We rent out robots for concerts, stage shows and trade fairs, where crews rig and strip them week after week. Customers now ask for one that works beside performers and can conduct an ensemble. We need a seven-axis collaborative robot arm with a flat gripper and a lit baton.

1. Volume: 1,000 a year. This is a premium product; reliability counts for more than price.
2. Reach 855 mm from the shoulder axis to the tool face. Payload 3 kg at the tool face, besides the gripper.
3. Every joint turns at 120°/s or faster. The arm returns to a taught point within 0.2 mm.
4. Arm, gripper and baton together weigh no more than 25 kg.
5. It works without a fence, to ISO 10218-1. Every joint must feel outside contact. A person can lead the arm by hand, with an enabling control on the arm itself.
6. If power fails or someone presses stop, every joint holds and the gripper keeps its grip. Crew can then free any joint with a common hand tool.
7. The gripper takes props from thin sheet up to 70 mm wide, with at least 60 N at each finger. The baton shows at least 320 mm of light.
8. The tool face follows ISO 9409-1-50-4-M6, with power and data beside it for other tools.
9. It bolts to our stands. These have two M8 threads 168 mm apart, and two more 82 mm apart, 172 mm behind them. Two 6 mm pins, 140 mm apart, stand 78 mm behind the front pair.
10. It runs from a 48 V control box through one cable, and draws 80 W on average. No cables hang along the arm.
11. Indoor stages, IP40.
12. Our depots can exchange any failed drive with hand tools and spares from the shelf, without machining.

# The design

## What a stretched arm asks of its shoulder

The worst case is the arm held out level. The payload alone asks 3 × 9.81 × 0.855 = 25 N m of axis 2. With the arm's own weight I estimate about 86 N m, still to be tested. This one joint sizes the large drive.

The wrist's worst case is 3 kg held in the fingers, 215 mm from axis 6: 6.3 N m. The wrist's own weight adds about 3 N m, also an estimate.

## Seven axes that fold

Shoulder to elbow is 316 mm and elbow to wrist 384 mm. Axis 7 stands 88 mm off axis 6, and the tool face lies 107 mm out. The elbow axis sits 82.5 mm to one side of both limbs.

| Choice | Taken | Rejected, and why |
|---|---|---|
| Elbow | Offset: folded limbs lie 2 × 82.5 = 165 mm apart, which leaves 55 mm between 110 mm barrels | In line: the folded barrels would run into each other |
| Gearing | Strain wave, 100:1 | Planetary: 3 arcminutes of backlash is 0.75 mm at 855 mm, against 0.2 mm allowed |
| Contact sensing | A gauged ring after each gear | Motor current: the gear passes only about 70 % of the torque, and its friction hides a light touch |
| Holding | A sprung pin in a slipping star wheel | Disc brake lifted by a coil: the coil must beat 140 N of spring; the pin's coil beats 1 N |

## One cartridge in two sizes

Each drive is a closed cartridge. Its housing plugs into one link and its torque ring into the next, and radial screws hold both. Axes 1 to 4 share the large size, axes 5 to 7 the small. Their gear housings differ, though, which makes six kinds of spare.

| | Axes 1–4 | Axes 5–7 |
|---|---|---|
| Motor | 1.25 N m | 0.25 N m |
| Output | 1.25 × 100 × 0.7 = 87 N m | 17 N m from the motor, 11 N m continuous from the gear |
| Worst need | about 86 N m (axis 2) | about 9 N m (axis 6) |
| Gear's average limit | 108 N m | 11 N m |
| Output bearing, crossed roller | 40 × 65 × 10 | 30 × 55 × 10 |
| Speed | 150°/s | 180°/s |

At 120°/s the large rotor turns at 209 rad/s. With 1.25 / 8.2 = 0.15 N m/A, that is about 32 V of back-EMF, which leaves about 16 V of the 48 V to drive the current.

The large cartridges take their shear on fitted screws with 6.5 mm shoulders. At the 120 N m peak, three screws at 49 mm radius carry 816 N each, or 25 MPa on 33 mm². With the arm's tilting moment on top I estimate up to 120 MPa, still to be tested.

All joint torque passes through six spokes of the torque ring. The links therefore stay 1 mm apart at each seam, because rubbing there would bypass the sensor. Behind the seam the radial gap narrows to 0.4 mm, which stops a 1 mm probe.

## Holding without power

A lined wheel sits between two keyed discs on the rotor. In the large drive it slips at 0.3 × 140 N × 2 × 16 mm = 1.3 N m, and a full static load brings at most 0.87 N m. When power goes, a pin drops between the wheel's four arms and the linings absorb the stop.

Before the pin meets an arm, the rotor can turn up to a quarter turn. At the shoulder that is 0.9°, or 13 mm at full reach; the other joints can add to it, and a moving arm slips further. I chose this for a lock that holds open on 1 W, but a hand under the arm could be crushed. The large drives therefore need the rejected disc brake after all, since it grips at any angle; its room, its release by hand tool and its coil's share of the 80 W have to be worked out. Axes 5 to 7 give way by 0.9° too, 3 mm at the fingers, and need the same cure.

The stop button cuts the motor and release supplies together. A screwdriver under the pin's head frees a joint, through plugged holes on axes 1, 3 and 5 and under covers on the others. Hold the limb first: once freed, it sinks.

## A flat gripper

The motor lies flat in a milled case. A 20-tooth, module 0.5 pinion drives two opposed racks: 0.7 N m / 5 mm = 140 N, or 70 N a finger before friction in the guides. With rubber at a friction of 0.5, two pads hold 70 N against a 3 kg prop's 29 N. The fingers travel 40 mm each. A spring-applied brake in the motor is to keep the grip; it has to be specified for 0.7 N m at the shaft.

The baton is an opal tube round an LED rod, held by its hilt between the pads. Its wires plug in under the gripper's lid, so crew undo four screws before they swap it for another prop.

## Making a thousand a year

| Pieces | Material | Process, and what it asks |
|---|---|---|
| Eight links from six castings | aluminium A356 | gravity die casting, all but the flange link round sand cores with 3 to 3.5 mm walls; seats bored |
| Gear and motor housings, end shields | aluminium 6061-T6 | turned, drilled, milled |
| Torque rings, hubs, retainers, tool flange | aluminium 7075-T6 | turned; ring spokes milled; hub and ring reamed as a pair |
| Rotor shafts | steel C45 | turned; seal track hardened and ground |
| Star wheels, brake discs, bearing plates | spring steel | laser-cut |
| Caps, lids, forearm cover, keypad bezel | PC-ABS | moulded, with slides for the barbs |
| Elbow bumpers, forearm strip | TPU | moulded |
| Key mat | silicone | moulded |
| Base floor, harness bridges, gripper lid, rack keeper | aluminium 5052-H32 | laser-cut |
| Gripper case, fingers | aluminium 6061-T6 | milled |
| Racks; pinion | stainless steel 303; brass C360 | milled; hobbed |
| Baton | acrylic | sawn, turned |

All links but the flange link have wide rooms behind narrow mouths. Steel cores could not be drawn out of them, so the cores are sand. Both shoulder links come from one casting, bored differently, and so do both elbow links.

I buy the gear sets, frameless motors, bearings, seals, encoders, solenoids, connectors and the gripper's gear motor.

## Wires through the middle

One harness runs from board to board through a tube in each hollow shaft. No joint turns past one revolution, so the wires can simply twist and no slip rings are needed; their life under twist is to be tested. Rubber bushes grip them at both ends of each tube, so the plugs see no twist. The large tubes have a 15 mm bore and pass a plug whole. The small ones have 7.8 mm, so the crimped contacts go through before their plug housing.

Motors, lock release and electronics each have their own 48 V rail. Braking energy goes to a resistor on the base floor.

## Building it and opening it again

1. Build and calibrate each cartridge on the bench.
2. Screw each link but the last to its next drive on the bench, and close the base's floor. Then plug the links together from base to flange link, threading the harness, and put in each seam's remaining screws.
3. Connect the remaining plugs through the cover openings and snap the covers on.
4. Add tool flange, gripper and baton.

To change a drive, open the covers (for axis 1, the base's floor), unplug it, take out two circles of screws and pull the links off. Axis 5's drive can be unplugged only once the forearm is off.

## Verdicts

| Need | Verdict |
|---|---|
| 1,000 a year, premium | Processes suit the volume; not costed |
| Reach 855 mm | Met: 326.6 + 392.8 + 138.5 = 858 mm |
| Payload 3 kg | To be tested: about 86 of 87 N m at axis 2 |
| 120°/s | Rated 150 and 180°/s; to be tested under load |
| 0.2 mm | To be tested |
| 25 kg | Met: my tally of the pieces comes to 21.1 kg, to be weighed; it overruns my 18.8 kg budget, which must be corrected |
| Contact, ISO 10218-1 | Sensor in every joint, two-channel enabling switch on the grip; to be assessed |
| Hold and release | Missed: by calculation a standing arm holds, but only after up to 13 mm of drop from the shoulder alone; stops from full speed to be tested |
| Gripper and baton | Met on opening (80 mm for 70) and light (353 mm for 320); 70 N a finger before guide friction, which must take no more than 10 N: to be worked out with the pads 22 mm ahead of the racks, then tested |
| Tool face, stand | Met on the tool face: four M6 on 50 mm, 48 V and data socket beside it. Stand holes match at 168, 82 and 172 mm, pins at 140 and 78 mm, but both pin holes are round; one must become a slot for the stands' tolerance |
| 48 V, one cable | Met; only the short leads of gripper and baton run outside |
| 80 W average | To be tested: electronics and tool take 0.7 × 48 = 34 W and the locks 7 W, which leaves the motors 39 W |
| IP40 | Missed at the gripper: opened past 61 mm, its racks bare the pinion through 8 mm guides, which need covers; the rest is to be tested |
| Drive exchange | Missed on axes 1–4; met on 5–7, whose screws sit in clearance holes, but where the contacts must first be pushed out of their plug housings |

The weak spots are these:

- **Drive exchange:** the large cartridges' screw holes are reamed together with their links, so a spare needs reaming or has to come with its links. That is the price of play-free joints. To meet the need, links and cartridges must be reamed separately, to one common jig, so that any spare fits, and a retaining compound must fill the play round the screws' shoulders, because 0.2 mm at full reach is only 0.2 × 49 / 855 = 0.011 mm there. The play that remains has to be tested against the 0.2 mm, and the screws' release with hand tools too.
- **Axis 2:** it has almost no continuous margin. A 3 kg prop in the fingers adds about 2 N m at full stretch and exceeds it, so such a prop needs a bent elbow until the motor is made stronger or the outer links lighter.
- **Gear life:** the gears' life ratings are 67 and 7.8 N m, below the worst loads. Much turning at full stretch will wear them sooner: at 86 N m, (67 / 86)³ = 47 % of the life is left. It has to be worked out from a show's average load.
- **Wrist casting:** the wall beside axis 7's bore is only about 2 mm, to be checked on the first castings.

The disc brakes, the common reaming, the covers for the gripper's guides and the slot for the stand's pin are not in the model that follows. The brakes hold up any use near people. The reaming holds up series production, because arms built before it would keep their matched holes.

design.py (build123d, millimetres) builds the pieces and their assembly, and ends with product, the parts list, where each made piece names the folder of its shop programs. Its other words: bodies: what moves as one, the first standing still; joins: how the copies of a body hold; joints: a tree, each at 0 in the pose drawn; couples: gears, screws, belts and cables; cables: drawn only; order: each copy with the way it comes from, and how far; show: about six seconds of the product at work; stands: false if it is held, hung or bolted down; mounted: what a wall, door or bench holds; yearly: how many are made in a year; spec: the ratings, loads, sizes and flows of such a product; drives: what moves each axis; tools: tool points with their payload; tolerances: datums, sizes and fits that matter, by piece. Part 1 of 4:

FILE: design.py
"""Seven-axis collaborative arm, 855 mm reach and 3 kg payload, with a flat gripper and a lit baton.

Hollow cast links are joined by drive cartridges. A cartridge's housing plugs into one link and its torque ring into the next; radial screws hold both.
"""

import math
from collections import defaultdict, namedtuple
from functools import cache, partial

from build123d import *


# ---- Axes
SHOULDER_HEIGHT, UPPER_ARM, ELBOW_OFFSET, FOREARM_LENGTH, WRIST_OFFSET, FLANGE_FACE = 333, 316, 82.5, 384, 88, 107
POSE = [-34.5, 57.5, 121, -49, -20, 117.5, -129]
LIMITS = [(-166, 166), (-101, 101), (-166, 166), (-176, -4), (-166, 166), (-1, 215), (-166, 166)]
ARM_SEAM = 193  # from the shoulder axis to the seams of axes 1 and 3
ELBOW_SEAM = UPPER_ARM - ARM_SEAM  # from the elbow to the seams of axes 3 and 5
FOREARM_SEAM = FOREARM_LENGTH - ELBOW_SEAM
BASE_SEAM = SHOULDER_HEIGHT - ARM_SEAM
WRIST_SEAM, FLANGE_SEAM = 54, 51.5
GAP = 0.5  # each link ends this far from its seam, so that nothing rubs past the torque sensor
TOOL_TURN = 135  # the gripper's length against the zero of axis 7

# ---- Fits and standard sizes. Every screw in metal goes in with thread locker; those of the gears are class 12.9
EDGE = 0.3  # chamfer on turned corners, and on the cut edges of castings that a hand meets
SLIP, SEAT_PLAY = 0.02, 0.01  # off the radius of every plain pilot and bonded shaft, and of a cartridge in its link (g6)
PRESS, BEARING_PRESS, CLOSE = 0.01, 0.005, 0.002  # on the radius: interference of dowels, and of ball bearings (k5); play of every pilot that centres a gear
SQUEEZE = 0.2  # shaft seals, grommets and spring washers are drawn this far into what they press on, felt twice as far
PITCH = {2: 0.4, 2.5: 0.45, 3: 0.5, 4: 0.7, 5: 0.8, 6: 1, 8: 1, 10: 0.75, 12: 1, 16: 1.5, 20: 1.5}  # fine from M8 up
CLEAR = {2: 2.4, 2.5: 2.9, 3: 3.4, 4: 4.5, 5: 5.5, 6: 6.6, 8: 9}
TAP_ROOM = 2.5  # pitches drilled past a blind thread
SUNK = 0.4  # countersunk heads lie this far under the surface
CAP_HEADS = {2: (3.8, 1.5), 2.5: (4.5, 2), 3: (5.5, 2.5), 4: (7, 3), 6: (10, 5)}  # ISO 4762: head, key
BUTTON_HEADS = {2.5: (4.7, 1.4, 1.5), 5: (9.5, 2.75, 3)}  # ISO 7380: head, height, key
SUNK_HEAD, SUNK_KEYS = 2.24, {3: 2, 4: 2.5, 5: 3}  # ISO 10642: head in diameters, key


# ---- Drives: z runs from the seam toward the output
RATIO = 100
ROLLER_W, FRONT_W, REAR_W, SEAL_W = 10, 7, 4, 4  # widths of output bearing, rotor bearings and shaft seal
RETAINER_T, CLAMP_T, STAR_T, SHIELD_T, BOARD_T, STANDOFF_L, STUD_L = 5, 5, 1.5, 6, 1.6, 6, 4
PILOT, COLLAR, COLLAR_PLAY, COLLAR_Z = 1.5, 1.5, 0.2, -3.5  # length of pilots; the collar that a cartridge stops on
HOUSING_SCREW_Z, HOUSING_THREAD = -13, 11.5
FITTED_D, FITTED_L, FITTED_DEPTH = 6.5, 8, 2.7  # the large drives' radial screws take the shear on ground shoulders in reamed holes, at 120 MPa at the peak
SPOKES, SPOKE_ROOT = 6, 3.5
GAUGE_AT, GAUGE_L, FLEX_T = 3, 3, 0.3  # along a spoke from the hub; thickness of the flexible circuit
AMPLIFIER, AMPLIFIER_INSET = (6, 3.5, 1.6), 2  # on the hub
NIP, SHIM_T = 0.1, 0.1  # the output bearing stands proud of its seat; the friction shim on the flexspline's boss
SHAFT_NOSE, TRACK_STEP, ROTOR_LAND, ROTOR_SHOULDER = 3, 0.05, 3, 1  # the seal's track lies under the bearing's seat, so that the bearing passes it freely
STAR_R, STAR_HUB_R, STAR_ARMS, STAR_ARM_W, STAR_PLAY, WAVE_SPRING_H, WAVE_SPRING_T = 23.5, 18, 4, 5, 0.15, 0.8, 0.3
LINING_T, BRAKE_DISC_T, SPACER_T, PLATE_T, PLATE_RIM = 0.5, 1, 1.5, 1, 3  # the spacer keeps the brake off the plate that clamps the rear bearing
SNAP_RING, SNAP_GROOVE, FELT_SEAT = (1.3, 0.55), (0.35, 0.6), (0.6, 4)  # across and along the rotor shaft
LOCK_R, LOCK_ANGLE, LOCK_M, LOCK_D, LOCK_L, LOCK_STROKE = 21.5, 60, 6, 13, 14, 2  # brake solenoid
LOCK_PIN_R, PLUNGER_R, LOCK_HEAD_R, LOCK_HEAD_T, LOCK_NECK = 1.5, 3, 4, 1.5, 2
STOP_ANGLE, STOP_REACH, STOP_PLAY, OVERRUN = 210, 4, 0.2, 4  # a pin in the torque ring runs in a race of the housing, which ends so many degrees past the range
POST_R, LEAD_ANGLE, LEAD_D, LEAD_POCKET_D, LEAD_POCKET_L = 28.5, 300, 4.5, 6, 9  # circle of standoffs, motor lead and signal sockets
LEAD_BUSH_WALL, BUSH_FLANGE, END_BUSH_L = 0.6, 1, 3
TUBE_PLAY, TUBE_TAPER, HUB_LIP, ENCODER_LIP = 0.01, 1.2, 1.2, 0.5  # the cable tube slides through its bearing (g6), and stops on a lip of the hub
DRIVE_SOCKETS = dict(supply=26, onward=266, motor=335, lock=95, gauges=212)  # angles on a drive board; the tall ones keep clear of the upper arm's throat
CONNECTOR_R, CONNECTOR_H, CONNECTOR_W, CONNECTOR_PITCH, HEADER_H, LATCH = 27, 15, 6, 2.5, 9, (2.8, 5, 13)  # Nano-Fit, mated
CONNECTORS = dict(supply=("Bus connector", 4), onward=("Bus connector", 4), motor=("Motor connector", 3), resistor=("Resistor connector", 2))  # piece, pairs of contacts
BOARD_R, BOARD_HOLE_R, BOARD_NOTCH_W, ENCODER_R, ENCODER_W, READER_R = 36.5, 9.5, 5.5, 14.5, 3, 17.3
READER, READER_ANGLE = (4, 8, 4.5), 180
O_RING, O_RING_GROOVE = 1, (1.25, 0.8)
SLOTS, POLES, AIR_GAP, PLUG_WEB = 18, 20, 0.6, 2.5
THIRDS, SIXTHS = range(0, 360, 120), range(0, 360, 60)  # angles of radial screws
SHOULDER_SCREWS, SHOULDER_CLOCK = (30, 120, 240, 330), 120
PLUG_THREAD, SHORT_THREAD, SPLINE_THREAD, RETAINER_THREAD, POST_THREAD, BOARD_SCREW_D = 4.2, 6.5, 7.5, 9.5, 5, 2.7


class Drive:
    """The levels of a cartridge, each worked out from the one before."""

    lift = 0  # how far the cartridge is set over toward its torque ring's link
    race_angle = STOP_ANGLE  # where the stop pin stands in the middle of the range

    def __init__(s):
        s.housing = f"{type(s).__name__} gear housing"
        s.nose_z, s.spoke_z, s.race_z = s.ring_z - 0.5, s.ring_z + 5, s.ring_z - STOP_REACH - 0.5
        s.roller_z = s.nose_z - ROLLER_W
        s.cup_z = s.roller_z - 2.5
        s.clamp_z = s.cup_z - s.boss_t
        s.spline_z = s.cup_z - s.cup_l
        s.spline_back = s.spline_z - s.spline_w
        s.split_z = s.spline_back + 2.5  # the circular spline centres both housings
        s.shaft_z, s.pilot_floor = s.spline_back + SHAFT_NOSE, s.spline_back - 0.2
        s.wall_z = s.spline_back - 5
        s.flange_z = s.wall_z - 3
        s.seal_z = s.spline_back - 1
        s.front_z = s.seal_z - SEAL_W - 0.5
        s.rotor_z = s.front_z - FRONT_W - 1
        s.stack_z = s.rotor_z - 2
        s.rotor_back = s.stack_z - s.stack_l - 2
        s.coil_back = s.stack_z - s.stack_l - s.coil_l
        s.brake_z = s.rotor_back - ROTOR_SHOULDER
        s.star_z = s.brake_z - 2 * s.spring_h - BRAKE_DISC_T - LINING_T
        s.brake_back = s.star_z - STAR_T - LINING_T - BRAKE_DISC_T
        s.rear_z = s.brake_back - SPACER_T
        s.rear_back, s.shield_z = s.rear_z - REAR_W, s.rear_z + PLATE_T
        s.motor_back = s.shield_z - PILOT
        s.shield_back = s.shield_z - SHIELD_T
        s.shaft_end = s.shield_back - 1.5 - ENCODER_W
        s.board_z = s.shield_back - STANDOFF_L
        s.encoder_back = s.board_z - BOARD_T - 1.5 - ENCODER_W
        s.tube_end = s.encoder_back - END_BUSH_L
        s.hub_top = s.nose_z - 2.5
        s.tube_top, s.tube_bore_r = s.hub_top - HUB_LIP, s.tube_r - s.tube_wall
        s.hub_r, s.bore_r, s.nose_r = s.roller_bore_r + 3.5, s.tube_r + 0.5, s.seat_r - 0.4
        s.plug_r, s.waist_r, s.brake_r, s.brake_flat = s.front_bore_r - 0.5, s.front_bore_r - 2, s.rear_bore_r + 1, s.rear_bore_r + 0.2
        s.plug_screw_r = (s.bore_r + FELT_SEAT[0] + s.plug_r) / 2
        s.heads_r, s.bearing_boss_r = s.spline_screw_r + CAP_HEADS[s.gear_m][0] / 2 + 0.15, s.front_r + 1.8
        s.shield_screw_r, s.plate_screw_r = (s.stator_r + s.motor_r) / 2, s.lining_r + PLATE_RIM
        s.stop_at = polar(s.stop_r, STOP_ANGLE + s.stop_turn)


class Large(Drive):
    """Axes 1 and 3."""

    name = fit = "Large"
    limits, fitted = LIMITS[0], True
    rated, peak, speed = 87, 120, 150  # N m at 8.2 A and 11.3 A, with 70 % from a gear that bears 108 on average and 157 at a start; degrees a second
    seat_r, seat_end, rim_r, ring_z, ring_top, spoke_w, radial_m, ring_holes, housing_holes = 49, -20, 40, 18, 30, 9, 5, SIXTHS, THIRDS
    roller_bore_r, roller_r, stop_r, stop_turn, stop_d, stop_l = 20, 32.5, 44.5, 0, 6, 16  # the stop pin bends to 290 MPa at the peak, and 1060 in a crash at full speed
    retainer_r, retainer_screw_r, retainer_screws, retainer_m = 40, 36, 12, 3  # the bearing stays clamped up to 350 N m of tilt
    gear, gear_rating, pitch_d, cup_l, boss_r, boss_t, boss_bore_r, cup_room_r = 25, 67, 63.5, 21.8, 20, 5.3, 10, 33
    gear_m, cup_screw_r, cup_screws, cup_screw_l = 4, 15, 8, 35
    dowel_r, dowels, dowel_d, dowel_l = 16, 4, 4, 16  # from hub to torque ring: 250 MPa in shear when the brake slips
    spline_r, spline_w, spline_screw_r, spline_screws, spline_screw_l = 42.5, 10, 37.5, 12, 16
    flange_r, flange_screw_r, motor_r, flat_r, shield_screw_angle = 48.6, 46.1, 42, 37.5, 0
    stator_r, stack_l, coil_l, coil_rim, air_r, rotor_bore_r, wires_a_phase, lead_d = 35, 18, 5, 2, 25.5, 20, 2, 6
    lining_r, spring_t, spring_free, spring_h, spring_force = 18, 0.5, 1.2, 0.75, 140  # with a friction of 0.3 the star wheel slips at 1.3 N m; the rated torque asks 0.6 of it
    seal_r, front_bore_r, front_r, rear_bore_r, rear_r = 18.5, 15, 21, 12.5, 16  # 61806 and 61705
    tube_r, tube_wall, tail_r, tail_w = 8.5, 1, 11.5, 4  # 61703; the bore passes a harness with its plug
    motor = "frameless torque motor 70 x 18, bore 40, 1.25 N m, 48 V, 8.2 A"
    grams = dict(spline=210, cup=84, plug=126, outer=93, inner=67, stack=161, coils=110, rotor=113, front=25, rear=7, tail=4)


class Shoulder(Large):
    """Axis 2: the race in its gear housing is shorter, as in the elbow's and the wrist's."""

    limits, race_angle, housing_holes = LIMITS[1], 240, [angle - SHOULDER_CLOCK for angle in SHOULDER_SCREWS]


class Elbow(Large):
    """Axis 4."""

    limits, race_angle = LIMITS[3], 184


class Small(Drive):
    """Axis 7."""

    name = fit = "Small"
    limits, fitted = LIMITS[6], False
    rated, peak, speed = 11, 17, 180
    seat_r, seat_end, rim_r, ring_z, ring_top, spoke_w, radial_m, ring_holes, housing_holes = 40, -20, 34, 8, 18, 3, 4, THIRDS, THIRDS
    roller_bore_r, roller_r, stop_r, stop_turn, stop_d, stop_l = 15, 27.5, 37, 8, 3, 12
    retainer_r, retainer_screw_r, retainer_screws, retainer_m = 34, 30.5, 8, 2.5
    gear, gear_rating, pitch_d, cup_l, boss_r, boss_t, boss_bore_r, cup_room_r = 14, 7.8, 35.6, 18.5, 11.5, 3, 5.5, 19
    gear_m, cup_screw_r, cup_screws, cup_screw_l = 3, 8.5, 6, 30
    dowel_r, dowels, dowel_d, dowel_l = 11, 2, 3, 12
    spline_r, spline_w, spline_screw_r, spline_screws, spline_screw_l = 25, 6, 22, 6, 12
    flange_r, flange_screw_r, motor_r, flat_r, shield_screw_angle = 38, 35, 32, None, 40
    stator_r, stack_l, coil_l, coil_rim, air_r, rotor_bore_r, wires_a_phase, lead_d = 25, 8, 4, 1.6, 17.5, 13, 1, LEAD_D
    lining_r, spring_t, spring_free, spring_h, spring_force = 13, 0.3, 0.75, 0.45, 38  # the star wheel slips at 0.26 N m; 12 N m asks 0.09 of it
    seal_r, front_bore_r, front_r, rear_bore_r, rear_r = 14, 10, 16, 8.5, 11.5  # 61804 and 61703
    tube_r, tube_wall, tail_r, tail_w = 4.5, 0.6, 7, 4.5  # 679
    motor = "frameless torque motor 50 x 8, bore 26, 0.25 N m, 48 V, 3.4 A"
    grams = dict(spline=45, cup=18, plug=27, outer=71, inner=49, stack=40, coils=43, rotor=33, front=18, rear=4, tail=2)


class Forearm(Small):
    """Axis 5: the small drive, whose gear housing and torque ring fit the large barrels."""

    fit, limits = "Forearm", LIMITS[4]
    seat_r, rim_r, radial_m, housing_holes, stop_r, stop_turn = Large.seat_r, Large.rim_r, Large.radial_m, SIXTHS, Large.stop_r, Large.stop_turn
    ring_top, spoke_w, cup_screw_l = 23, 2.5, 35  # tall spokes, for the forearm's 25 N m of tilt


class Wrist(Small):
    """Axis 6: it is set over toward the forearm, to leave its plugs room under the wrist's cap."""

    limits, race_angle, lift = LIMITS[5], 175, 5


LARGE, SHOULDER, ELBOW, SMALL, FOREARM, WRIST = Large(), Shoulder(), Elbow(), Small(), Forearm(), Wrist()

# ---- Cast links
WALL, WRIST_WALL, LEDGE, SEAT_STOCK, LEAD_IN = 3.5, 3, 3.5, 2.5, 0.6
LAND, REBATE, REBATE_H = 2.8, 1.2, 3  # round a window the cast ledge is faced and cut back from behind, to a land that the covers' barbs fit
BARREL_R, DRUM_R, HAND_R = 55, 48, 44
FIT_RUN_OUT, FLANGE_PLAY = 2, 0.5  # in a barrel that narrows, the bore steps in behind the gear housing's seat and only clears its flange

# A row steers one section of a skin: inner point, outer point, half width; then fullness of the inner and the outer half (2 is an ellipse) and lean about y.
Row = namedtuple("Row", "inner outer half inner_n outer_n lean", defaults=(2, 2, 0))


def side_rows(*rows):
    """Rows of a link that is symmetric about x = 0: inner y, z, outer y, z, and the rest."""
    return tuple(Row((0, y0, z0), (0, y1, z1), *rest) for y0, z0, y1, z1, *rest in rows)


# Links 1 and 2: the shoulder axis is y, the roll axis z
SHOULDER_ROWS = side_rows(
    *((-BARREL_R, z, BARREL_R, z, BARREL_R) for z in (GAP - ARM_SEAM, -178, -158)),
    (-55, -132, 58, -134, 55), (-55, -114, 62, -116, 55), (-31, -101, 65, -101, 53), (-12, -87, 71, -84, 51), (-3, -70, 82, -67, 51, 2.3),
    (4, -58, 100, -52, 52, 2.3), (5, -55, 123, -33, 54, 2.1, 2.1), (5, -55, 131, -2, 55, 2, 2.1), (4, -55, 123, 33, 55, 2, 2.1), (3, -55, 101, 52, 55),
    *((y0, -BARREL_R, y1, BARREL_R, BARREL_R) for y0, y1 in ((2, 70), (1.5, 42), (1, 18), (GAP, GAP))))
SHOULDER_CAP_Y, SHOULDER_WINDOW_R = 98, BOARD_R + 0.5  # the drive board passes the window

# Links 3 and 4: the roll axis is z; the elbow axis runs along y, offset toward -x
ELBOW_LEAN = 48
NEAR, FAR = (Vector(-ELBOW_OFFSET, 0, 0) + Vector(0, 0, way * BARREL_R).rotate(Axis.Y, -ELBOW_LEAN) for way in (-1, 1))  # the barrel's rim, at the neck and opposite
ELBOW_ROWS = (
    *side_rows(*((-BARREL_R, z, BARREL_R, z, BARREL_R) for z in (GAP - ELBOW_SEAM, -112, -101))),
    Row((0, -55, -78), (0, 55, -81), 57, 2, 2, -17), Row((-3, -54, -52), (-9, 55, -64), 56, 2.1, 2, -33), Row((-17, -28, -42), (-27, 56, -49), 51, 2, 2, -43),
    Row((-36, 3, -38), (-42, 60, -37), 50, 2.1, 2, -ELBOW_LEAN), Row((NEAR.X, 6, NEAR.Z), (-60, 84, -20), 53, 2.1, 2, -ELBOW_LEAN), Row((NEAR.X, 5, NEAR.Z), (-95, 110, 11), 55, 2, 2, -ELBOW_LEAN),
    *(Row((NEAR.X, y0, NEAR.Z), (FAR.X, y1, FAR.Z), BARREL_R, 2, 2, -ELBOW_LEAN) for y0, y1 in ((4, 106), (3, 72), (2, 44), (1, 18), (GAP, GAP))))
ELBOW_CAP_Y, ELBOW_WINDOW_R = 64, 48
RIBS, RIB_PITCH, RIB_R, RIB_T, RIB_AT = 3, 11, 19, 3.5, (-35, -94)  # in the throat; their centre along the elbow axis and down the neck

# Link 5: the roll axis is z, the wrist axis y
FOREARM_ROWS = side_rows(
    *((-BARREL_R, z, BARREL_R, z, BARREL_R) for z in (GAP - FOREARM_SEAM, -246, -228)),
    (-55, -192, 60, -211, 53), (-49, -166, 84, -195, 48), (-10, -149, 96, -166, 39), (38, -129, 108, -134, 30, 2.2, 2.6), (53, -105, 122, -105, 28, 2.6, 3),
    (58, -78, 130, -78, 28, 2.6, 3), (61, -56, 138, -52, 29, 2.6, 3), (60, -48, 148, -22, 38, 2.4, 2.6), (58, -48, 156, 14, 47, 2, 2.3),
    *((y0, -DRUM_R, y1, DRUM_R, DRUM_R) for y0, y1 in ((57, 146), (56, 116), (55.5, 90), (55, 70), (WRIST_SEAM + GAP, WRIST_SEAM + GAP))))
STRIP_Y, STRIP_SLOPE, HEAD_WINDOW_R, BLADE_WINDOW_W, BLADE_WINDOW_L = 104, 10, 31, 18, 160

# Link 6: axis 6 is z; axis 7 runs along y. Rows: y, near x, far x, half width
WRIST_ROWS = tuple(Row((x0, y, 0), (x1, y, 0), half) for y, x0, x1, half in (
    *((y, WRIST_OFFSET - HAND_R, WRIST_OFFSET + HAND_R, HAND_R) for y in (GAP - FLANGE_SEAM, -42, -31)),
    (-17, 10, 132, 44), (4, 0, 133, 45), (28, 4, 134, 46), (46, 26, 133, 46), (62, 42, 131, 43), (73, 45, 127, 38)))
WRIST_DOME, WRIST_DRAFT = ((47.6, 14), (41, 33), (29, 44)), 0.6  # r, z of the drum's round end
WRIST_WINDOW_R, KEYPAD_WINDOW_R = 22, 28
VENT_ANGLE, VENT_R, VENT_Z, VENT_W, GAUZE_ARC, GAUZE_T = 225, 42.5, 2, 4, 50, 0.4

# Link 7 and the tool flange: axis 7 is z, the grip points to -y
HAND_PARTING, HAND_CEILING, HAND_END, HAND_BORE_R = 69, 80, 96, 18
GRIP_ROWS = tuple(Row((0, -r, HAND_PARTING - t / 2), (0, -r, HAND_PARTING + t / 2), w / 2, 3, 3) for r, w, t in ((20, 56, 28), (42, 50, 27), (60, 38, 26), (86, 33, 26), (103, 32, 25), (108, 25, 21)))
GRIP_END = -GRIP_ROWS[-1].inner[1]
GUIDE_M, GUIDE_RECESS, ENABLE_M, ENABLE_R, ENABLE_X, BUTTON_L, GRIP_WAY_D, GRIP_WAY_Z = 12, 1.5, 16, 68, 16, 12, 8, 70
SOCKET_R, SOCKET_W, SOCKET_Z, SOCKET_M, SOCKET_H = 38, 18, 86.5, 10, 6
BUTTON_THREAD, FLANGE_THREAD, SPOT_RIM, SOCKET_WAY, GRIP_WAY = BUTTON_L + 3, 8, 5, 23, 78  # depths of threads and lead ways; spot faces past their threads
FLANGE_R, FLANGE_SCREW_R, FLANGE_RECESS_R, FLANGE_RECESS, FLANGE_PIN_D = 31.5, 25, 15.75, 6, 6  # ISO 9409-1-50-4-M6
FLANGE_FIXINGS, FLANGE_SPIGOT, FLANGE_HEAD_D, FLANGE_HEAD_DEPTH, FLANGE_BORE_R, FLANGE_PIN_L = (45, 135, 315), 2, 8, 5, 7, 12
FLANGE_PIN_SEAT = 8  # a dowel in link 7 clocks the flange by the back of the tool's own pin hole

# Base: its back is -x. Rows: z, back, front, half width, fullness
COLUMN_ROWS, HUMP_ROWS = (tuple(Row((x0, 0, z), (x1, 0, z), half, n, 2) for z, x0, x1, half, n in rows) for rows in (
    ((4, -74, 70, 81, 2), (30, -70, 67, 76, 2), (60, -65, 63, 70, 2), (90, -59, 58, 64, 2), *((z, -r, r, r, 2) for z, r in ((110, 55.7), (126, 55.3), (BASE_SEAM - GAP, BARREL_R)))),
    ((4, -135, 0, 55, 6), (28, -134, 0, 54, 6), (52, -133, 0, 53, 6), (62, -124, 0, 52, 5), (88, -90, 0, 47, 4), (108, -64, 0, 37, 3), (122, -46, 0, 24, 2))))
FOOT, FOOT_T, FOOT_CORNER = ((72, 45), (40, 98), (-20, 89), (-154, 54)), 8, 12
FOOT_HOLES = ((28, 84), (28, -84), (-144, 41), (-144, -41))
FOOT_DOWELS, FOOT_DOWEL_D = ((-50, 70), (-50, -70)), 6  # H7, for two ISO 2338 pins in the stand
HATCH_X, HATCH_L, HATCH_R, FLOOR_R, FLOOR_T, FLOOR_RECESS, FLOOR_PLAY = -38, 76, 35, 45, 3, 4.2, 0.3
FLOOR_SCREWS = [(HATCH_X + x, y) for x in (-30, 30) for y in (-40, 40)]
BASE_BOARD, BASE_BOARD_X, BOARD_EDGE = (88, 54), -49, 4
BASE_SOCKETS = dict(supply=(-31, 13), onward=(37, 11), resistor=(37, -8), signals=(-31, 0), network=(-39, -10), enabling=(-29, -19), left=(2, 23), right=(10, 23))
RESISTOR_X, RESISTOR, RESISTOR_FOOT, RESISTOR_HOLES = 12, (14, 36, 14), (28, 36, 2.5), ((-10.5, 12), (10.5, -12))
PANEL_Y, PANEL_T, MAIN_PLUG, MAIN_CABLE_D = -49, 7, (16, 22, 44), 10
MAIN_SOCKET, SMALL_SOCKETS, EARTH_SCREW = (-80, 51), ((-106, 38), (-80, 23)), (-122, 18)  # x, z on the hump's side
LIGHT_AT, LIGHT_LEAN, LIGHT_L, LIGHT_W, LIGHT_T, LIGHT_SLOT_L, LIGHT_SLOT_W = (-2, 70.8, 51), 11.5, 72, 11, 2.8, 67, 6.5
STATUS_LEDS, LIGHT_PLUG, LIGHT_PLAY, LIGHT_DEPTH = (58, 5, 1.5), 1, 0.4, 5

# Harness clips stand on bosses: the eye's place, then azimuth and elevation of the screw
CLIP_L, CLIP_HEAD, CLIP_THREAD, CLIP_WALL, CLIP_GAP = 42, 47.8, 8, 1.2, 1
CLIPS = {1: ((-9, 54, -72), -143, 22), 2: ((9, 54, -72), -37, 22), 3: ((3, -6, -72), -64, 3), 4: ((1, 4, -68), 65, 8)}

# Plugged holes over the lock pins that no cover opens, by link: place, then azimuth and elevation
RELEASES = {0: ((35, 60.3, 49), 54, 10), 2: ((52.6, 8, -102), -10, 17), 5: ((-41.8, 49, -178), 163, 2)}
RELEASE_D, RELEASE_DEPTH, RELEASE_HEAD_D, RELEASE_HEAD_T = 6, 5, 8.5, 0.8

# ---- Cables: diameters, and the radius of their bends in diameters
WIRE_D, SIGNAL_D, RIBBON_T, FOUR_CORE_D, TOOL_LEAD_D, EIGHT_CORE_D, BEND = 1.4, 1.2, 1, 2.5, 3, 4, 3.15  # a wire has 0.5 mm2, for 8 A
LOOM_H, GAUGE_LEAD_H = CONNECTOR_H + 6, 20  # wires cross a board at these heights

# Slit rubber bushes squeeze the leads at both ends of each cable tube, so that the twist reaches no plug: one in the torque ring, one in a bridge over the board
BUNDLES = dict(Bus=4.2, Tool=5.4)  # bores, 0.2 under the leads that they hold: in axes 1 to 6, and in axis 7
CABLE_BUSH_L, SLIT, GAUGE_NOTCH_D = 10, 0.3, 1
BRIDGE_H, BRIDGE_STUD, BRIDGE_T, BRIDGE_W, BRIDGE_EYE_R, BRIDGE_GAP, BRIDGE_POSTS = 12, 6, 1.5, 7, 4.5, 3.5, (0, 240)

# ---- Covers: z stands on the face that they close
COVER_T, TONGUE_W, SNAP_PLAY, CATCH_PLAY = 2.5, 12, 0.15, 0.05
BARB, TONGUE_T, SHORT_BARB, SHORT_TONGUE_T = 0.7, 1.4, 0.4, 0.9  # short tongues are thinner, to strain under 3 %
BUMPER, BUMPER_WINDOW_R, BUMPER_LIP, BUMPER_LIP_ANGLE = ((54, 0), (49.5, 23), (37.5, 41)), 32, (48, 13, 5), -80  # r, z of its flank; the crescent lip's radius, offset and height
LID_R, LID_H, WRIST_CAP_H = 36.5, 6, 5
STRIP_STEPS, STRIP_T, STRIP_PLUG, STRIP_CATCHES = ((0.3, 0), (4, 12), (12, 22)), 3, 1.2, (60, 153)  # inset and height of its flank
STRIP_TAB = ((-26, 82), (-6, 95), (-6, 139), (-26, 155))  # the strip reaches into the cover here
KEYPAD_R, KEYPAD_H, KEYPAD_T, KEYS, KEY_R, KEY_D, LAMP_D, KEYPAD_SCREW_R = 34, 5, 2, 8, 19, 8, 16, 11.8
WRIST_BOARD_R, WRIST_BOARD_Z, SWITCH_H, KEY_GAP = 25.5, -3.5, 5, 0.3
WRIST_SOCKET_R, WRIST_SOCKETS = 20, dict(supply=135, tool=270, enabling=45, guiding=90)

# ---- Gripper: z from the flange face, x toward the baton
CASE_BACK, CASE_FRONT, CASE_W, CASE_Z, CASE_H, CASE_WALL, CASE_LID_T, CASE_SPIGOT, CASE_CORNER = -90, 68, 68, 4, 30, 3, 3, 4, 6.5
GRIP_Z = CASE_Z + CASE_H / 2
MOTOR_X, MOTOR_D, MOTOR_L, MOTOR_BOSS_D, MOTOR_SCREW_Y, MOTOR_SHAFT_D, MOTOR_FLAT, MOTOR_WALL = CASE_FRONT - 15, 22, 78, 12, 8.5, 4, 1.5, 4
POCKET_BACK, PAD_FRONT, MOTOR_SHAFT_L, MOTOR_SEAT_D = CASE_BACK + 9, -28, 14, MOTOR_BOSS_D + 0.1
LID_SCREWS = [(x, y) for x in (CASE_BACK + 5, MOTOR_X + 3.5) for y in (-27, 27)]
MODULE, PINION_TEETH, PINION_W, BACKLASH, RACK, RACK_PLAY, PINION_ROOM = 0.5, 20, 7, 0.04, 8, 0.04, 24
PINION_R = MODULE * PINION_TEETH / 2
RACK_Z, GUIDE = PINION_R - MODULE + RACK / 2, RACK + 2 * RACK_PLAY
KEEPER_T, KEEPER_H, KEEPER_SCREW_Y = 3, 12.5, 24
JAW_Y, JAW_T, JAW_L, FINGER_FOOT, FINGER_FOOT_T, FINGER_SCREWS, PAD_T, PAD, PAD_CORNER = 10.7, 6, 30, 31, 5, (21, 27), 2, (20, 24), 2
OPENING, FINGER_FOOT_Z, FINGER_SCREW_Z = 80, KEEPER_H / 2 + 0.25, 9.5
RACK_GAPS, END_R = range(-21, 9), 2  # in pitches from the rack's middle: the end that stands out has no teeth, and is rounded like the fingertips
SHUT = PAD_T - JAW_Y  # a finger's way from the baton to the middle
RACK_STOP_D, RACK_STOP_L, RACK_STOP_Y, RACK_STOP_REACH, RACK_SLOT_W, RACK_SLOT_DEPTH = 3, 8, 2, 2.5, 3.4, 2.8
RACK_STOPS = [(way * RACK_STOP_Y, way * FINGER_SCREW_Z) for way in (-1, 1)]
GRIPPER_BOARD, GRIPPER_BOARD_X, GRIPPER_PAD_H = (46, 50), -52, 4
GRIPPER_SOCKETS = dict(supply=(-15, 0), motor=(18, 0), baton=(11, 20))
TOOL_LEAD_AT, BATON_LEAD_AT, HILT_LEAD_D, TOOL_PLUG = (-78, 0), (44, 18), 4, (8, 11, 20)
CASE_BUSH_L = CASE_WALL + GRIPPER_PAD_H  # two bushes squeeze the leads where they leave the case, so that a pull reaches no plug
BATON_Z, BATON_D, BATON_WALL, BATON_L, HILT_X, HILT_D, HILT_L, BATON_PLUG = GRIP_Z - 9, 16, 1.5, 378, CASE_FRONT + 5, 18, 36, 10
BATON_PLUG_R, TIP_R = BATON_D / 2 - BATON_WALL - 0.05, 6
HILT_BORE_D, HILT_BORE_L, HILT_LEAD_Z, TIP_L, BATON_LEDS_L, BATON_LEAN = 6, 22, 28, 8, 375, 2.5
LEDS_Z = HILT_L + BATON_PLUG - HILT_BORE_L

UP, DOWN = (Align.CENTER, Align.CENTER, Align.MIN), (Align.CENTER, Align.CENTER, Align.MAX)
FLIP = Rot(180, 0, 0)

# A seat takes one end of a drive. Its mouth lies on the seam, with z out of the link and x at the zero of the screws' angles; a housing goes in turned by `clock`.
Seat = namedtuple("Seat", "mouth drive holds skin_r angles screw_l clock stepped", defaults=[0, False])
ELBOW_MOUTH = Pos(-ELBOW_OFFSET, 0, 0) * Rot(90, 0, ELBOW_LEAN - 30)
SEATS = {
    0: [Seat(Pos(0, 0, BASE_SEAM), LARGE, "housing", BARREL_R, THIRDS, 16)],
    1: [Seat(Pos(0, 0, -ARM_SEAM) * Rot(180, 0, 180), LARGE, "ring", BARREL_R, THIRDS, 14), Seat(Rot(90, 0, 90), SHOULDER, "housing", BARREL_R, SHOULDER_SCREWS, 16, SHOULDER_CLOCK)],
    2: [Seat(Rot(90, 0, 0), SHOULDER, "ring", BARREL_R, SIXTHS[:4], 14), Seat(Pos(0, 0, -ARM_SEAM) * Rot(180, 0, 180), LARGE, "housing", BARREL_R, THIRDS, 16, 120)],
    3: [Seat(Pos(0, 0, -ELBOW_SEAM) * Rot(180, 0, 180), LARGE, "ring", BARREL_R, SIXTHS, 14), Seat(ELBOW_MOUTH, ELBOW, "housing", BARREL_R, THIRDS, 16, 240)],
    4: [Seat(ELBOW_MOUTH * Rot(0, 0, 20), ELBOW, "ring", BARREL_R, (0, 120, 180), 14), Seat(Pos(0, 0, -ELBOW_SEAM) * FLIP, FOREARM, "ring", BARREL_R, THIRDS, 14)],
    5: [Seat(Pos(0, 0, -FOREARM_SEAM) * Rot(180, 0, 180), FOREARM, "housing", BARREL_R, SIXTHS, 16), Seat(Pos(0, WRIST_SEAM, 0) * Rot(90, 0, 90), WRIST, "ring", DRUM_R, THIRDS, 12)],
    6: [Seat(Pos(0, 0, -WRIST_SEAM) * Rot(180, 0, 180), WRIST, "housing", DRUM_R - WRIST_DRAFT, THIRDS, 16), Seat(Pos(WRIST_OFFSET, -FLANGE_SEAM, 0) * Rot(90, 0, -7), SMALL, "housing", HAND_R, THIRDS, 12, stepped=True)],
    7: [Seat(Pos(0, 0, FLANGE_SEAM) * Rot(180, 0, -90), SMALL, "ring", HAND_R, THIRDS, 8)],
}
SHOULDER_CAP = Plane((0, SHOULDER_CAP_Y, 0), (1, 0, 0), (0, 1, 0))
ELBOW_CAP = Plane((-ELBOW_OFFSET, ELBOW_CAP_Y, 0), (1, 0, 0), (0, 1, 0))
THROAT = Pos(-ELBOW_OFFSET, 0, 0) * Rot(0, -ELBOW_LEAN, 0) * Pos(0, *RIB_AT)
STRIP_FACE = Plane((0, STRIP_Y, 0), (1, 0, 0), Vector(0, 1, 0).rotate(Axis.X, -STRIP_SLOPE))
WRIST_CAP = Plane.XY.offset(WRIST_DOME[-1][1])
KEYPAD_FACE = Plane((WRIST_OFFSET, WRIST_ROWS[-1].inner[1], 0), (1, 0, 0), (0, 1, 0))
LIGHTS = [Pos(LIGHT_AT[0], 0, 0) * Rot(0, 0, turn) * Pos(0, *LIGHT_AT[1:]) * Rot(LIGHT_LEAN - 90, 0, 90) for turn in (0, 180)]
MAIN_PORT, *SMALL_PORTS, EARTH_PORT = (Pos(x, PANEL_Y, z) * Rot(90, 0, 0) for x, z in (MAIN_SOCKET, *SMALL_SOCKETS, EARTH_SCREW))
PORTS = [(MAIN_PORT, 20, 28), *((port, 16, 23) for port in SMALL_PORTS), (EARTH_PORT, 5, 12)]  # place, thread, spot face
GRIP_FACE = Pos(0, -GRIP_END, HAND_PARTING) * Rot(90, 0, 0)
GUIDE_PORT = GRIP_FACE * Pos(0, 0, -GUIDE_RECESS)
ENABLE_PORT = Pos(ENABLE_X, -ENABLE_R, HAND_PARTING) * Rot(0, 90, 0)
HILT_LEAD = Pos(HILT_D / 2, 0, HILT_LEAD_Z) * Rot(0, 90, 0)
TOOL_PORT = Pos(-SOCKET_R, 0, SOCKET_Z) * Rot(0, -90, 0)


# ================================================================ Features that many pieces share
def polar(r, angle):
    return r * math.cos(math.radians(angle)), r * math.sin(math.radians(angle))


def circle_of(r, count, first=0):
    return [polar(r, first + 360 * k / count) for k in range(count)]


def facing_up(points, z):
    return [Pos(x, y, z) for x, y in points]


def facing_down(points, z):
    return [Pos(x, y, z) * FLIP for x, y in points]


def facing_out(r, z, angles):
    return [Rot(0, 0, angle) * Pos(r, 0, z) * Rot(0, 90, 0) for angle in angles]


def corners(size, x=0):
    """The screw holes of a rectangular board."""
    return [(x + i * (size[0] / 2 - BOARD_EDGE), j * (size[1] / 2 - BOARD_EDGE)) for i in (-1, 1) for j in (-1, 1)]


def rounded(length, width, r):
    with BuildSketch(mode=Mode.PRIVATE) as outline:
        RectangleRounded(length, width, r)
    return outline.sketch


def slot(length, width):
    with BuildSketch(mode=Mode.PRIVATE) as outline:
        SlotOverall(length, width)
    return outline.sketch


def profile(*points, edge=EDGE):
    """The half section of a round piece through (r, z). Its square outer corners are chamfered, as lead-ins."""
    turns = [Vector(p) for p in points]
    sense = sum(a.cross(b).Z for a, b in zip(turns, turns[1:] + turns[:1]))
    outline = []
    for before, here, after in zip(turns[-1:] + turns, turns, turns[1:] + turns[:1]):
        come, go = here - before, after - here
        broken = edge and here.X and abs(come.dot(go)) < 1e-6 and come.cross(go).Z * sense > 0 and min(come.length, go.length) > 2.2 * edge
        outline += [here - come.normalized() * edge, here + go.normalized() * edge] if broken else [here]
    return Plane.XZ * Face(Wire.make_polygon(outline))


def band(inner, outer, z0, z1, edge=EDGE):
    """The half section of a plain ring."""
    return profile((inner, z0), (outer, z0), (outer, z1), (inner, z1), edge=edge)


def drill(places, d, depth, point=False, above=0):
    """Holes down the z of each place, begun `above` it."""
    with Locations(*places):
        with Locations((0, 0, above)):
            Cylinder(d / 2, depth + above, align=DOWN, mode=Mode.SUBTRACT)
        if point:
            with Locations((0, 0, -depth)):
                Cone(0, d / 2, d / 2 / math.tan(math.radians(59)), align=DOWN, mode=Mode.SUBTRACT)


def tap(places, m, depth):
    """Blind threads, with the tap drill's hole beyond them."""
    drill(places, m - PITCH[m], depth + TAP_ROOM * PITCH[m], point=True)
    drill(places, m, depth)


def sunk_d(m):
    return SUNK_HEAD * m + 2 * SUNK


def countersink(places, m, depth, d=None):
    r, hole_r = sunk_d(m) / 2, (d or CLEAR[m]) / 2
    with Locations(*places):
        add(Solid.revolve(profile((0, -depth), (hole_r, -depth), (hole_r, hole_r - r), (r + 3, 3), (0, 3), edge=0), 360, Axis.Z), mode=Mode.SUBTRACT)


def counterbore(m):
    """Diameter and depth that sink a cap screw's head."""
    return CAP_HEADS[m][0] + 0.5, m + 0.2


def skin(rings):
    """A solid lofted through closed rings of points."""
    rails = [Wire([Edge.make_spline(list(line), parameters=list(range(len(rings))))]) for line in zip(*rings)]
    side = Shell.make_loft([*rails, rails[0]])
    return Solid(Shell([*side.faces(), *(Face(Wire([rim])) for rim in side.edges() if rim.is_closed)]))


def eased(rows):
    """Twice as many rows, on the fair curves (cubic B-splines) that the given ones steer."""
    flat = [(*row.inner, *row.outer, *row[2:]) for row in rows]
    flat = [[2 * a - b for a, b in zip(*flat[:2])], *flat, [2 * b - a for a, b in zip(*flat[-2:])]]
    for k in range(len(rows)):
        yield [(a + 4 * b + c) / 6 for a, b, c in zip(*flat[k:k + 3])]
        if k < len(rows) - 1:
            yield [(a + 23 * b + 23 * c + d) / 48 for a, b, c, d in zip(*flat[k:k + 4])]


@cache
def body(rows, wall=0, across=(1, 0, 0), count=48):
    """The smooth solid through rows; with a wall, the room inside it."""
    rings = []
    for row in eased(rows):
        inner, outer, half = Vector(row[:3]), Vector(row[3:6]), Vector(across).rotate(Axis.Y, row[9]) * row[6]
        spokes = [(c, s, row[8] if s > 0 else row[7]) for c, s in circle_of(1, count, 20)]
        rings.append([(inner + outer) / 2 + ((outer - inner) / 2 * s + half * c) / (abs(c) ** n + abs(s) ** n) ** (1 / n) for c, s, n in spokes])

    def normal(i, k):
        return (rings[i][(k + 1) % count] - rings[i][k - 1]).cross(rings[min(i + 1, len(rings) - 1)][k] - rings[max(i - 1, 0)][k]).normalized()

    def inset(i, k):
        way = normal(i, k)
        if i in (0, len(rings) - 1):  # the ends stay flat
            flat = (rings[i][1] - rings[i][0]).cross(rings[i][count // 2] - rings[i][0]).normalized()
            way = (way - flat * way.dot(flat)).normalized()
        return rings[i][k] + way * math.copysign(wall, normal(0, 0).dot(rings[0][count // 2] - rings[0][0]))

    return skin([[inset(i, k) for k in range(count)] for i in range(len(rings))])


def seat_boss(seat, outer_r):
    """The thickening inside a link's mouth, out of which a seat is bored."""
    r, end = seat.drive.seat_r - SEAT_STOCK, -max(seat.drive.ring_top + seat.drive.lift * (seat.holds == "ring"), -seat.drive.seat_end) - 3
    run_out = min(outer_r - 1.5 - r, 8)
    return seat.mouth * Solid.revolve(profile((r, 1), (outer_r, 1), (outer_r, end - run_out), (r + run_out, end - run_out), (r, end), edge=0), 360, Axis.Z)


def seat_depth(seat):
    """A torque ring stops on the floor of its bore; a housing's bore runs past its flange."""
    return seat.drive.ring_top + seat.drive.lift if seat.holds == "ring" else 4 - seat.drive.flange_z - seat.drive.lift


def fit_depth(seat):
    """How far the H7 part of a bore goes."""
    return FIT_RUN_OUT - seat.drive.seat_end if seat.stepped else seat_depth(seat)


def seat_screws(seat):
    z = HOUSING_SCREW_Z if seat.holds == "housing" else -seat.drive.spoke_z - seat.drive.lift
    return [seat.mouth * place for place in facing_out(seat.skin_r, z, seat.angles)]


def radial_hole_d(s):
    return FITTED_D if s.fitted else CLEAR[s.radial_m]


def release_place(link):
    at, azimuth, elevation = RELEASES[link]
    return Pos(at) * Rot(0, 0, azimuth) * Rot(0, 90 - elevation, 0)


def bore_seats(link):
    """H7 bores with lead-ins and broken rims, the radial screw holes, and the way to the lock pin."""
    for seat in SEATS[link]:
        r = seat.drive.seat_r
        mouth_r = r + (COLLAR + COLLAR_PLAY) * (seat.holds == "housing")
        step = [(r, COLLAR_Z), (mouth_r, COLLAR_Z)] if seat.holds == "housing" else []
        section = profile((0, -fit_depth(seat)), (r, -fit_depth(seat)), *step, (mouth_r, -GAP - LEAD_IN), (mouth_r + LEAD_IN + GAP, 0), (0, 0), edge=0)
        revolve(seat.mouth * section, seat.mouth.z_axis, mode=Mode.SUBTRACT)
        if seat.stepped:
            drill([seat.mouth], 2 * (seat.drive.flange_r + FLANGE_PLAY), seat_depth(seat))
        rim = profile((seat.skin_r - EDGE - GAP, 0), (seat.skin_r + EDGE, -GAP - 2 * EDGE), (seat.skin_r + EDGE, 0), edge=0)
        revolve(seat.mouth * rim, seat.mouth.z_axis, mode=Mode.SUBTRACT)
        countersink(seat_screws(seat), seat.drive.radial_m, seat.skin_r - r + 1, radial_hole_d(seat.drive))
    if link in RELEASES:
        drill([release_place(link)], RELEASE_D, RELEASE_DEPTH, above=1)


def cut_window(face, r):
    drill([face.location], 2 * r, LAND)
    drill([face.offset(-LAND).location], 2 * (r + REBATE), REBATE_H)


def clip_place(link):
    """A harness clip's eye, with z toward its screw and y along the harness."""
    eye, azimuth, elevation = CLIPS[link]
    return Pos(eye) * Rot(0, 0, azimuth) * Rot(0, 90 - elevation, 90)


def clip_boss(link):
    return clip_place(link) * Pos(0, 0, CLIP_L) * Solid.make_cone(6, 9, 12)


def drill_clip(link):
    countersink([clip_place(link) * Pos(0, 0, CLIP_HEAD)], 3, CLIP_HEAD - CLIP_L + 1)


# ================================================================ Links
@cache
def base_skin():
    with BuildPart() as outside:
        with BuildSketch() as foot:
            Polygon(*FOOT, *((x, -y) for x, y in reversed(FOOT)), align=None)
            fillet(foot.vertices(), FOOT_CORNER)
        extrude(amount=FOOT_T, taper=3)
        add(body(COLUMN_ROWS, across=(0, 1, 0)))
        add(body(HUMP_ROWS, across=(0, 1, 0)))
    return outside.part


@cache
def base_room():
    with BuildPart() as room:
        add(body(COLUMN_ROWS, WALL, (0, 1, 0)))
        add(body(HUMP_ROWS, WALL, (0, 1, 0)))
        split(bisect_by=Plane.XY.offset(FOOT_T + 1))
        add(seat_boss(SEATS[0][0], BARREL_R + 10), mode=Mode.SUBTRACT)
        with Locations((MAIN_SOCKET[0], PANEL_Y + PANEL_T - 10, 0)):  # the wall is thick and flat behind the sockets
            Box(84, 20, 68, align=UP, mode=Mode.SUBTRACT)
    return room.part


def hatch(r):
    return Pos(HATCH_X, 0, 0) * slot(HATCH_L + 2 * r, 2 * r)


def make_base():
    with BuildPart() as base:
        add(base_skin())
        add(base_room(), mode=Mode.SUBTRACT)
        bore_seats(0)
        for r, depth in ((HATCH_R, FOOT_T + 2), (FLOOR_R + FLOOR_PLAY, FLOOR_RECESS)):
            extrude(hatch(r), depth, mode=Mode.SUBTRACT)
        chamfer(base.faces().sort_by(Axis.Z)[0].edges(), EDGE)
        drill(facing_down(FLOOR_SCREWS, 0), 3, FOOT_T + 1)
        drill(facing_down(FOOT_HOLES, 0), CLEAR[8], FOOT_T)
        drill(facing_down(FOOT_DOWELS, 0), FOOT_DOWEL_D, FOOT_T)
        with Locations(*FOOT_DOWELS):
            Cone(FOOT_DOWEL_D / 2 + LEAD_IN, FOOT_DOWEL_D / 2, LEAD_IN, align=UP, mode=Mode.SUBTRACT)
        for port, m, spot in PORTS:
            drill([port], spot, 0, above=12)
            drill([port], m, PANEL_T + 1)
        for light in LIGHTS:
            extrude(light * slot(LIGHT_L + LIGHT_PLAY, LIGHT_W + LIGHT_PLAY), LIGHT_DEPTH, mode=Mode.SUBTRACT)
            extrude(light * slot(LIGHT_SLOT_L, LIGHT_SLOT_W), -LIGHT_DEPTH, mode=Mode.SUBTRACT)
    return base.part


@cache
def shoulder_room():
    with BuildPart() as room:
        add(body(SHOULDER_ROWS, WALL))
        split(bisect_by=SHOULDER_CAP.offset(-LEDGE), keep=Keep.BOTTOM)
        add([seat_boss(SEATS[1][0], BARREL_R + 10), seat_boss(SEATS[1][1], BARREL_R - 1), clip_boss(1), clip_boss(2)], mode=Mode.SUBTRACT)
    return room.part


def make_shoulder_link(link=1):
    """Links 1 and 2 are bored from one casting."""
    with BuildPart() as casting:
        add(body(SHOULDER_ROWS))
        split(bisect_by=SHOULDER_CAP, keep=Keep.BOTTOM)
        add(shoulder_room(), mode=Mode.SUBTRACT)
        cut_window(SHOULDER_CAP, SHOULDER_WINDOW_R)
        bore_seats(link)
        drill_clip(link)
    return casting.part


def make_upper_arm_link():
    return make_shoulder_link(2)


@cache
def elbow_room():
    with BuildPart() as room:
        add(body(ELBOW_ROWS, WALL))
        split(bisect_by=ELBOW_CAP.offset(-LEDGE), keep=Keep.BOTTOM)
        add([seat_boss(SEATS[3][0], BARREL_R + 3), seat_boss(SEATS[3][1], BARREL_R - 1), clip_boss(3), clip_boss(4)], mode=Mode.SUBTRACT)
    return room.part


@cache
def elbow_skin():
    with BuildPart() as outside:
        add(body(ELBOW_ROWS))
        split(bisect_by=ELBOW_CAP, keep=Keep.BOTTOM)
        with Locations(THROAT), GridLocations(RIB_PITCH, 1, RIBS, 1):
            Cylinder(RIB_R, RIB_T, rotation=(0, 90, 0))
    return outside.part


def make_upper_elbow_link(link=3):
    """Links 3 and 4 are bored from one casting."""
    with BuildPart() as casting:
        add(elbow_skin())
        add(elbow_room(), mode=Mode.SUBTRACT)
        cut_window(ELBOW_CAP, ELBOW_WINDOW_R)
        bore_seats(link)
        drill_clip(link)
    return casting.part


def make_lower_elbow_link():
    return make_upper_elbow_link(4)


@cache
def forearm_room():
    with BuildPart() as room:
        add(body(FOREARM_ROWS, WALL))
        split(bisect_by=STRIP_FACE.offset(-LEDGE), keep=Keep.BOTTOM)
        add([seat_boss(SEATS[5][0], BARREL_R + 10), seat_boss(SEATS[5][1], DRUM_R - 1)], mode=Mode.SUBTRACT)
    return room.part


@cache
def forearm_skin():
    with BuildPart() as outside:
        add(body(FOREARM_ROWS))
        split(bisect_by=STRIP_FACE, keep=Keep.BOTTOM)
    return outside.part


def forearm_window(stock=0):
    """The keyhole through which the harness is laid into the blade."""
    with BuildSketch(STRIP_FACE) as window:
        Circle(HEAD_WINDOW_R - stock)
        with Locations((0, BLADE_WINDOW_L / 2)):
            SlotCenterToCenter(BLADE_WINDOW_L, BLADE_WINDOW_W - 2 * stock, rotation=90)
    return window.sketch


def blade_slot(wider=0, z=0):
    width = BLADE_WINDOW_W + 2 * wider
    return STRIP_FACE.location * Pos(0, BLADE_WINDOW_L / 2, z) * Rot(0, 0, 90) * slot(BLADE_WINDOW_L + width, width)


def make_forearm_link():
    with BuildPart() as casting:
        add(forearm_skin())
        add(forearm_room(), mode=Mode.SUBTRACT)
        extrude(forearm_window(), -LEDGE - 1, mode=Mode.SUBTRACT)
        extrude(blade_slot(REBATE, -LAND), -REBATE_H, mode=Mode.SUBTRACT)
        bore_seats(5)
    return casting.part


def wrist_drum(wall=0):
    """The half section of axis 6's drum, widest at the parting."""
    (r0, z0), (r1, z1), (r2, z2) = WRIST_DOME
    end = (r2 - wall / 3, z2 - LEDGE * bool(wall))
    with BuildSketch(Plane.XZ) as section:
        with BuildLine():
            Polyline(end, (0, end[1]), (0, GAP - WRIST_SEAM), (DRUM_R - WRIST_DRAFT - wall, GAP - WRIST_SEAM), (DRUM_R - wall, 0), (r0 - wall, z0))
            ThreePointArc((r0 - wall, z0), (r1 - 0.85 * wall, z1 - 0.55 * wall), end)
        make_face()
    return section.sketch


@cache
def wrist_skin():
    with BuildPart() as outside:
        revolve(wrist_drum())
        add(body(WRIST_ROWS, across=(0, 0, 1)))
    return outside.part

@cache
def wrist_room():
    with BuildPart() as room:
        add(body(WRIST_ROWS, WRIST_WALL, (0, 0, 1)))
        split(bisect_by=KEYPAD_FACE.offset(-LEDGE), keep=Keep.BOTTOM)
        revolve(wrist_drum(WRIST_WALL))
        add([seat_boss(SEATS[6][0], DRUM_R - 2), seat_boss(SEATS[6][1], HAND_R - 1)], mode=Mode.SUBTRACT)
    return room.part


def make_wrist_housing():
    with BuildPart() as casting:
        add(wrist_skin())
        add(wrist_room(), mode=Mode.SUBTRACT)
        cut_window(WRIST_CAP, WRIST_WINDOW_R)
        cut_window(KEYPAD_FACE, KEYPAD_WINDOW_R)
        bore_seats(6)
        with Locations(Rot(0, 0, VENT_ANGLE) * Pos(VENT_R + 5, 0, VENT_Z)):  # crescent vent
            Box(10, DRUM_R + 4, VENT_W, align=UP, mode=Mode.SUBTRACT)
    return casting.part


@cache
def hand_skin():
    with BuildPart() as outside:
        with BuildSketch(Plane.XZ):
            with BuildLine():
                Polyline((FLANGE_R + 0.5, 88), (FLANGE_R, HAND_END), (0, HAND_END), (0, FLANGE_SEAM + GAP), (HAND_R - 0.4, FLANGE_SEAM + GAP), (HAND_R, HAND_PARTING))
                Spline((HAND_R, HAND_PARTING), (40, 78), (FLANGE_R + 0.5, 88), tangents=((-0.05, 1), (-0.1, 1)))
            make_face()
        revolve()
        add(body(GRIP_ROWS))
        with BuildSketch(Plane.XY.offset(HAND_END - 1)):  # boss of the tool socket
            with Locations((5 - SOCKET_R, 0)):
                RectangleRounded(12, SOCKET_W, 3)
        extrude(amount=HAND_PARTING + 4 - HAND_END, taper=-2)
    return outside.part


def hand_room():
    r = SMALL.seat_r - SEAT_STOCK
    return profile((0, FLANGE_SEAM), (r + 0.6, FLANGE_SEAM), (r, HAND_PARTING + 4), (HAND_BORE_R + 9, HAND_CEILING - 0.5), (HAND_BORE_R - 1.5, HAND_CEILING), (HAND_BORE_R - 2, HAND_END), (0, HAND_END), edge=0)


def flange_pin(z):
    return Rot(0, 0, -TOOL_TURN) * Pos(FLANGE_SCREW_R, 0, z)


def make_flange_link():
    with BuildPart() as casting:
        add(hand_skin())
        revolve(hand_room(), mode=Mode.SUBTRACT)
        bore_seats(7)
        drill([Pos(0, 0, HAND_END)], 2 * HAND_BORE_R, HAND_END - HAND_PARTING)
        tap(facing_up([polar(FLANGE_SCREW_R, a) for a in FLANGE_FIXINGS], HAND_END), 4, FLANGE_THREAD)
        drill([flange_pin(HAND_END)], FLANGE_PIN_D - 0.2, FLANGE_PIN_SEAT + 0.7, point=True)
        drill([flange_pin(HAND_END)], FLANGE_PIN_D - 2 * PRESS, FLANGE_PIN_SEAT)
        drill([GRIP_FACE], GUIDE_M + SPOT_RIM, GUIDE_RECESS)
        tap([GUIDE_PORT], GUIDE_M, BUTTON_THREAD)
        drill([Pos(0, 0, GRIP_WAY_Z - HAND_PARTING) * GUIDE_PORT], GRIP_WAY_D, GRIP_WAY)
        drill([ENABLE_PORT], ENABLE_M + SPOT_RIM, 0, above=8)
        tap([ENABLE_PORT], ENABLE_M, BUTTON_THREAD)
        drill([TOOL_PORT], SOCKET_M + SPOT_RIM, 0, above=8)
        drill([TOOL_PORT], SOCKET_M, BUTTON_THREAD)
        drill([TOOL_PORT], SOCKET_M - PITCH[SOCKET_M], SOCKET_WAY)
    return casting.part


def make_tool_flange():
    fixings, spigot_r = [polar(FLANGE_SCREW_R, a) for a in FLANGE_FIXINGS], HAND_BORE_R - SEAT_PLAY
    with BuildPart() as flange:
        revolve(profile((FLANGE_BORE_R, HAND_END - FLANGE_SPIGOT), (spigot_r, HAND_END - FLANGE_SPIGOT), (spigot_r, HAND_END), (FLANGE_R, HAND_END), (FLANGE_R, FLANGE_FACE),
                        (FLANGE_RECESS_R, FLANGE_FACE), (FLANGE_RECESS_R, FLANGE_FACE - FLANGE_RECESS), (FLANGE_BORE_R, FLANGE_FACE - FLANGE_RECESS), edge=0.5))
        drill([*facing_up(circle_of(FLANGE_SCREW_R, 4), FLANGE_FACE), flange_pin(FLANGE_FACE)], 6, FLANGE_FACE - HAND_END)
        drill(facing_up(fixings, FLANGE_FACE), CLEAR[4], FLANGE_FACE - HAND_END)
        drill(facing_up(fixings, FLANGE_FACE), FLANGE_HEAD_D, FLANGE_HEAD_DEPTH)
    return flange.part


def resistor_screws(z):
    return [Pos(RESISTOR_X, 0, 0) * place for place in facing_up(RESISTOR_HOLES, z)]


def make_base_floor():
    with BuildPart() as plate:
        extrude(hatch(FLOOR_R), FLOOR_T)
        countersink(facing_down(FLOOR_SCREWS, 0), 3, FLOOR_T)
        drill(facing_up(corners(BASE_BOARD, BASE_BOARD_X), FLOOR_T), 2.5, FLOOR_T)
        drill(resistor_screws(FLOOR_T), 3, FLOOR_T)
    return plate.part


# ================================================================ Covers
def tongue(r, top, ledge, barb):
    """The section of a tongue that enters a window of radius r. Its shoulder bears on the ledge; its barb catches under it on a 45 degree ramp, and can be prised out."""
    tip = -ledge - 2.5 if barb else 0.5 - ledge
    inner = r - SNAP_PLAY - (TONGUE_T if top > KEYPAD_H else SHORT_TONGUE_T)
    catch = [(r + out, -ledge - CATCH_PLAY - out) for out in (-SNAP_PLAY, barb)] if barb else []
    return profile((r + 0.7 + top / 100, top), (r + 0.7, 0), (r - SNAP_PLAY, 0), *catch, (r - 0.3, tip), (inner, tip), (inner - 0.1 - top / 100, top), edge=0)


def tongue_slab(top):
    """What a tongue along x is cut from: its sides have draft."""
    return Solid.extrude_taper(Pos(0, 0, top) * Face.make_rect(4 * BARREL_R, TONGUE_W), (0, 0, -top - LAND - 3), 1)


def tongues(r, top, ledge=LAND, barb=BARB):
    """Two barbed tongues along x and two plain ones along y, for a round window."""
    return [solid for turn, catch in ((0, barb), (90, 0))
            for solid in (Solid.revolve(Rot(0, 0, 45) * tongue(r, top, ledge, catch), 360, Axis.Z) & Rot(0, 0, turn) * tongue_slab(top)).solids()]


def make_shoulder_cap():
    on_face = SHOULDER_CAP.location.inverse()
    with BuildPart() as cap:
        add(on_face * body(SHOULDER_ROWS))
        split(bisect_by=Plane.XY)
        add(on_face * body(SHOULDER_ROWS, COVER_T), mode=Mode.SUBTRACT)
        with BuildPart():
            add(tongues(SHOULDER_WINDOW_R, 25))
            add(on_face * body(SHOULDER_ROWS, COVER_T / 2), mode=Mode.INTERSECT)
    return cap.part


def dome(r, rim, height):
    """The half section of a shallow dome on a drafted rim."""
    with BuildSketch(Plane.XZ) as section:
        with BuildLine():
            Polyline((0, height), (0, 0), (r, 0), (r - rim / 2, rim))
            TangentArc((0, height), (r - rim / 2, rim), tangent=(1, 0))
        make_face()
    return section.sketch


def make_lid(r, height, window_r, ledge):
    with BuildPart() as lid:
        revolve(dome(r, 2, height))
        revolve(dome(r - 2, 0.5, height - 2), mode=Mode.SUBTRACT)
        add(tongues(window_r, 2, ledge, SHORT_BARB))
    return lid.part


def make_elbow_lid():
    return make_lid(LID_R, LID_H, BUMPER_WINDOW_R, COVER_T)


def make_wrist_cap():
    return make_lid(WRIST_DOME[-1][0] - 0.3, WRIST_CAP_H, WRIST_WINDOW_R, LAND)
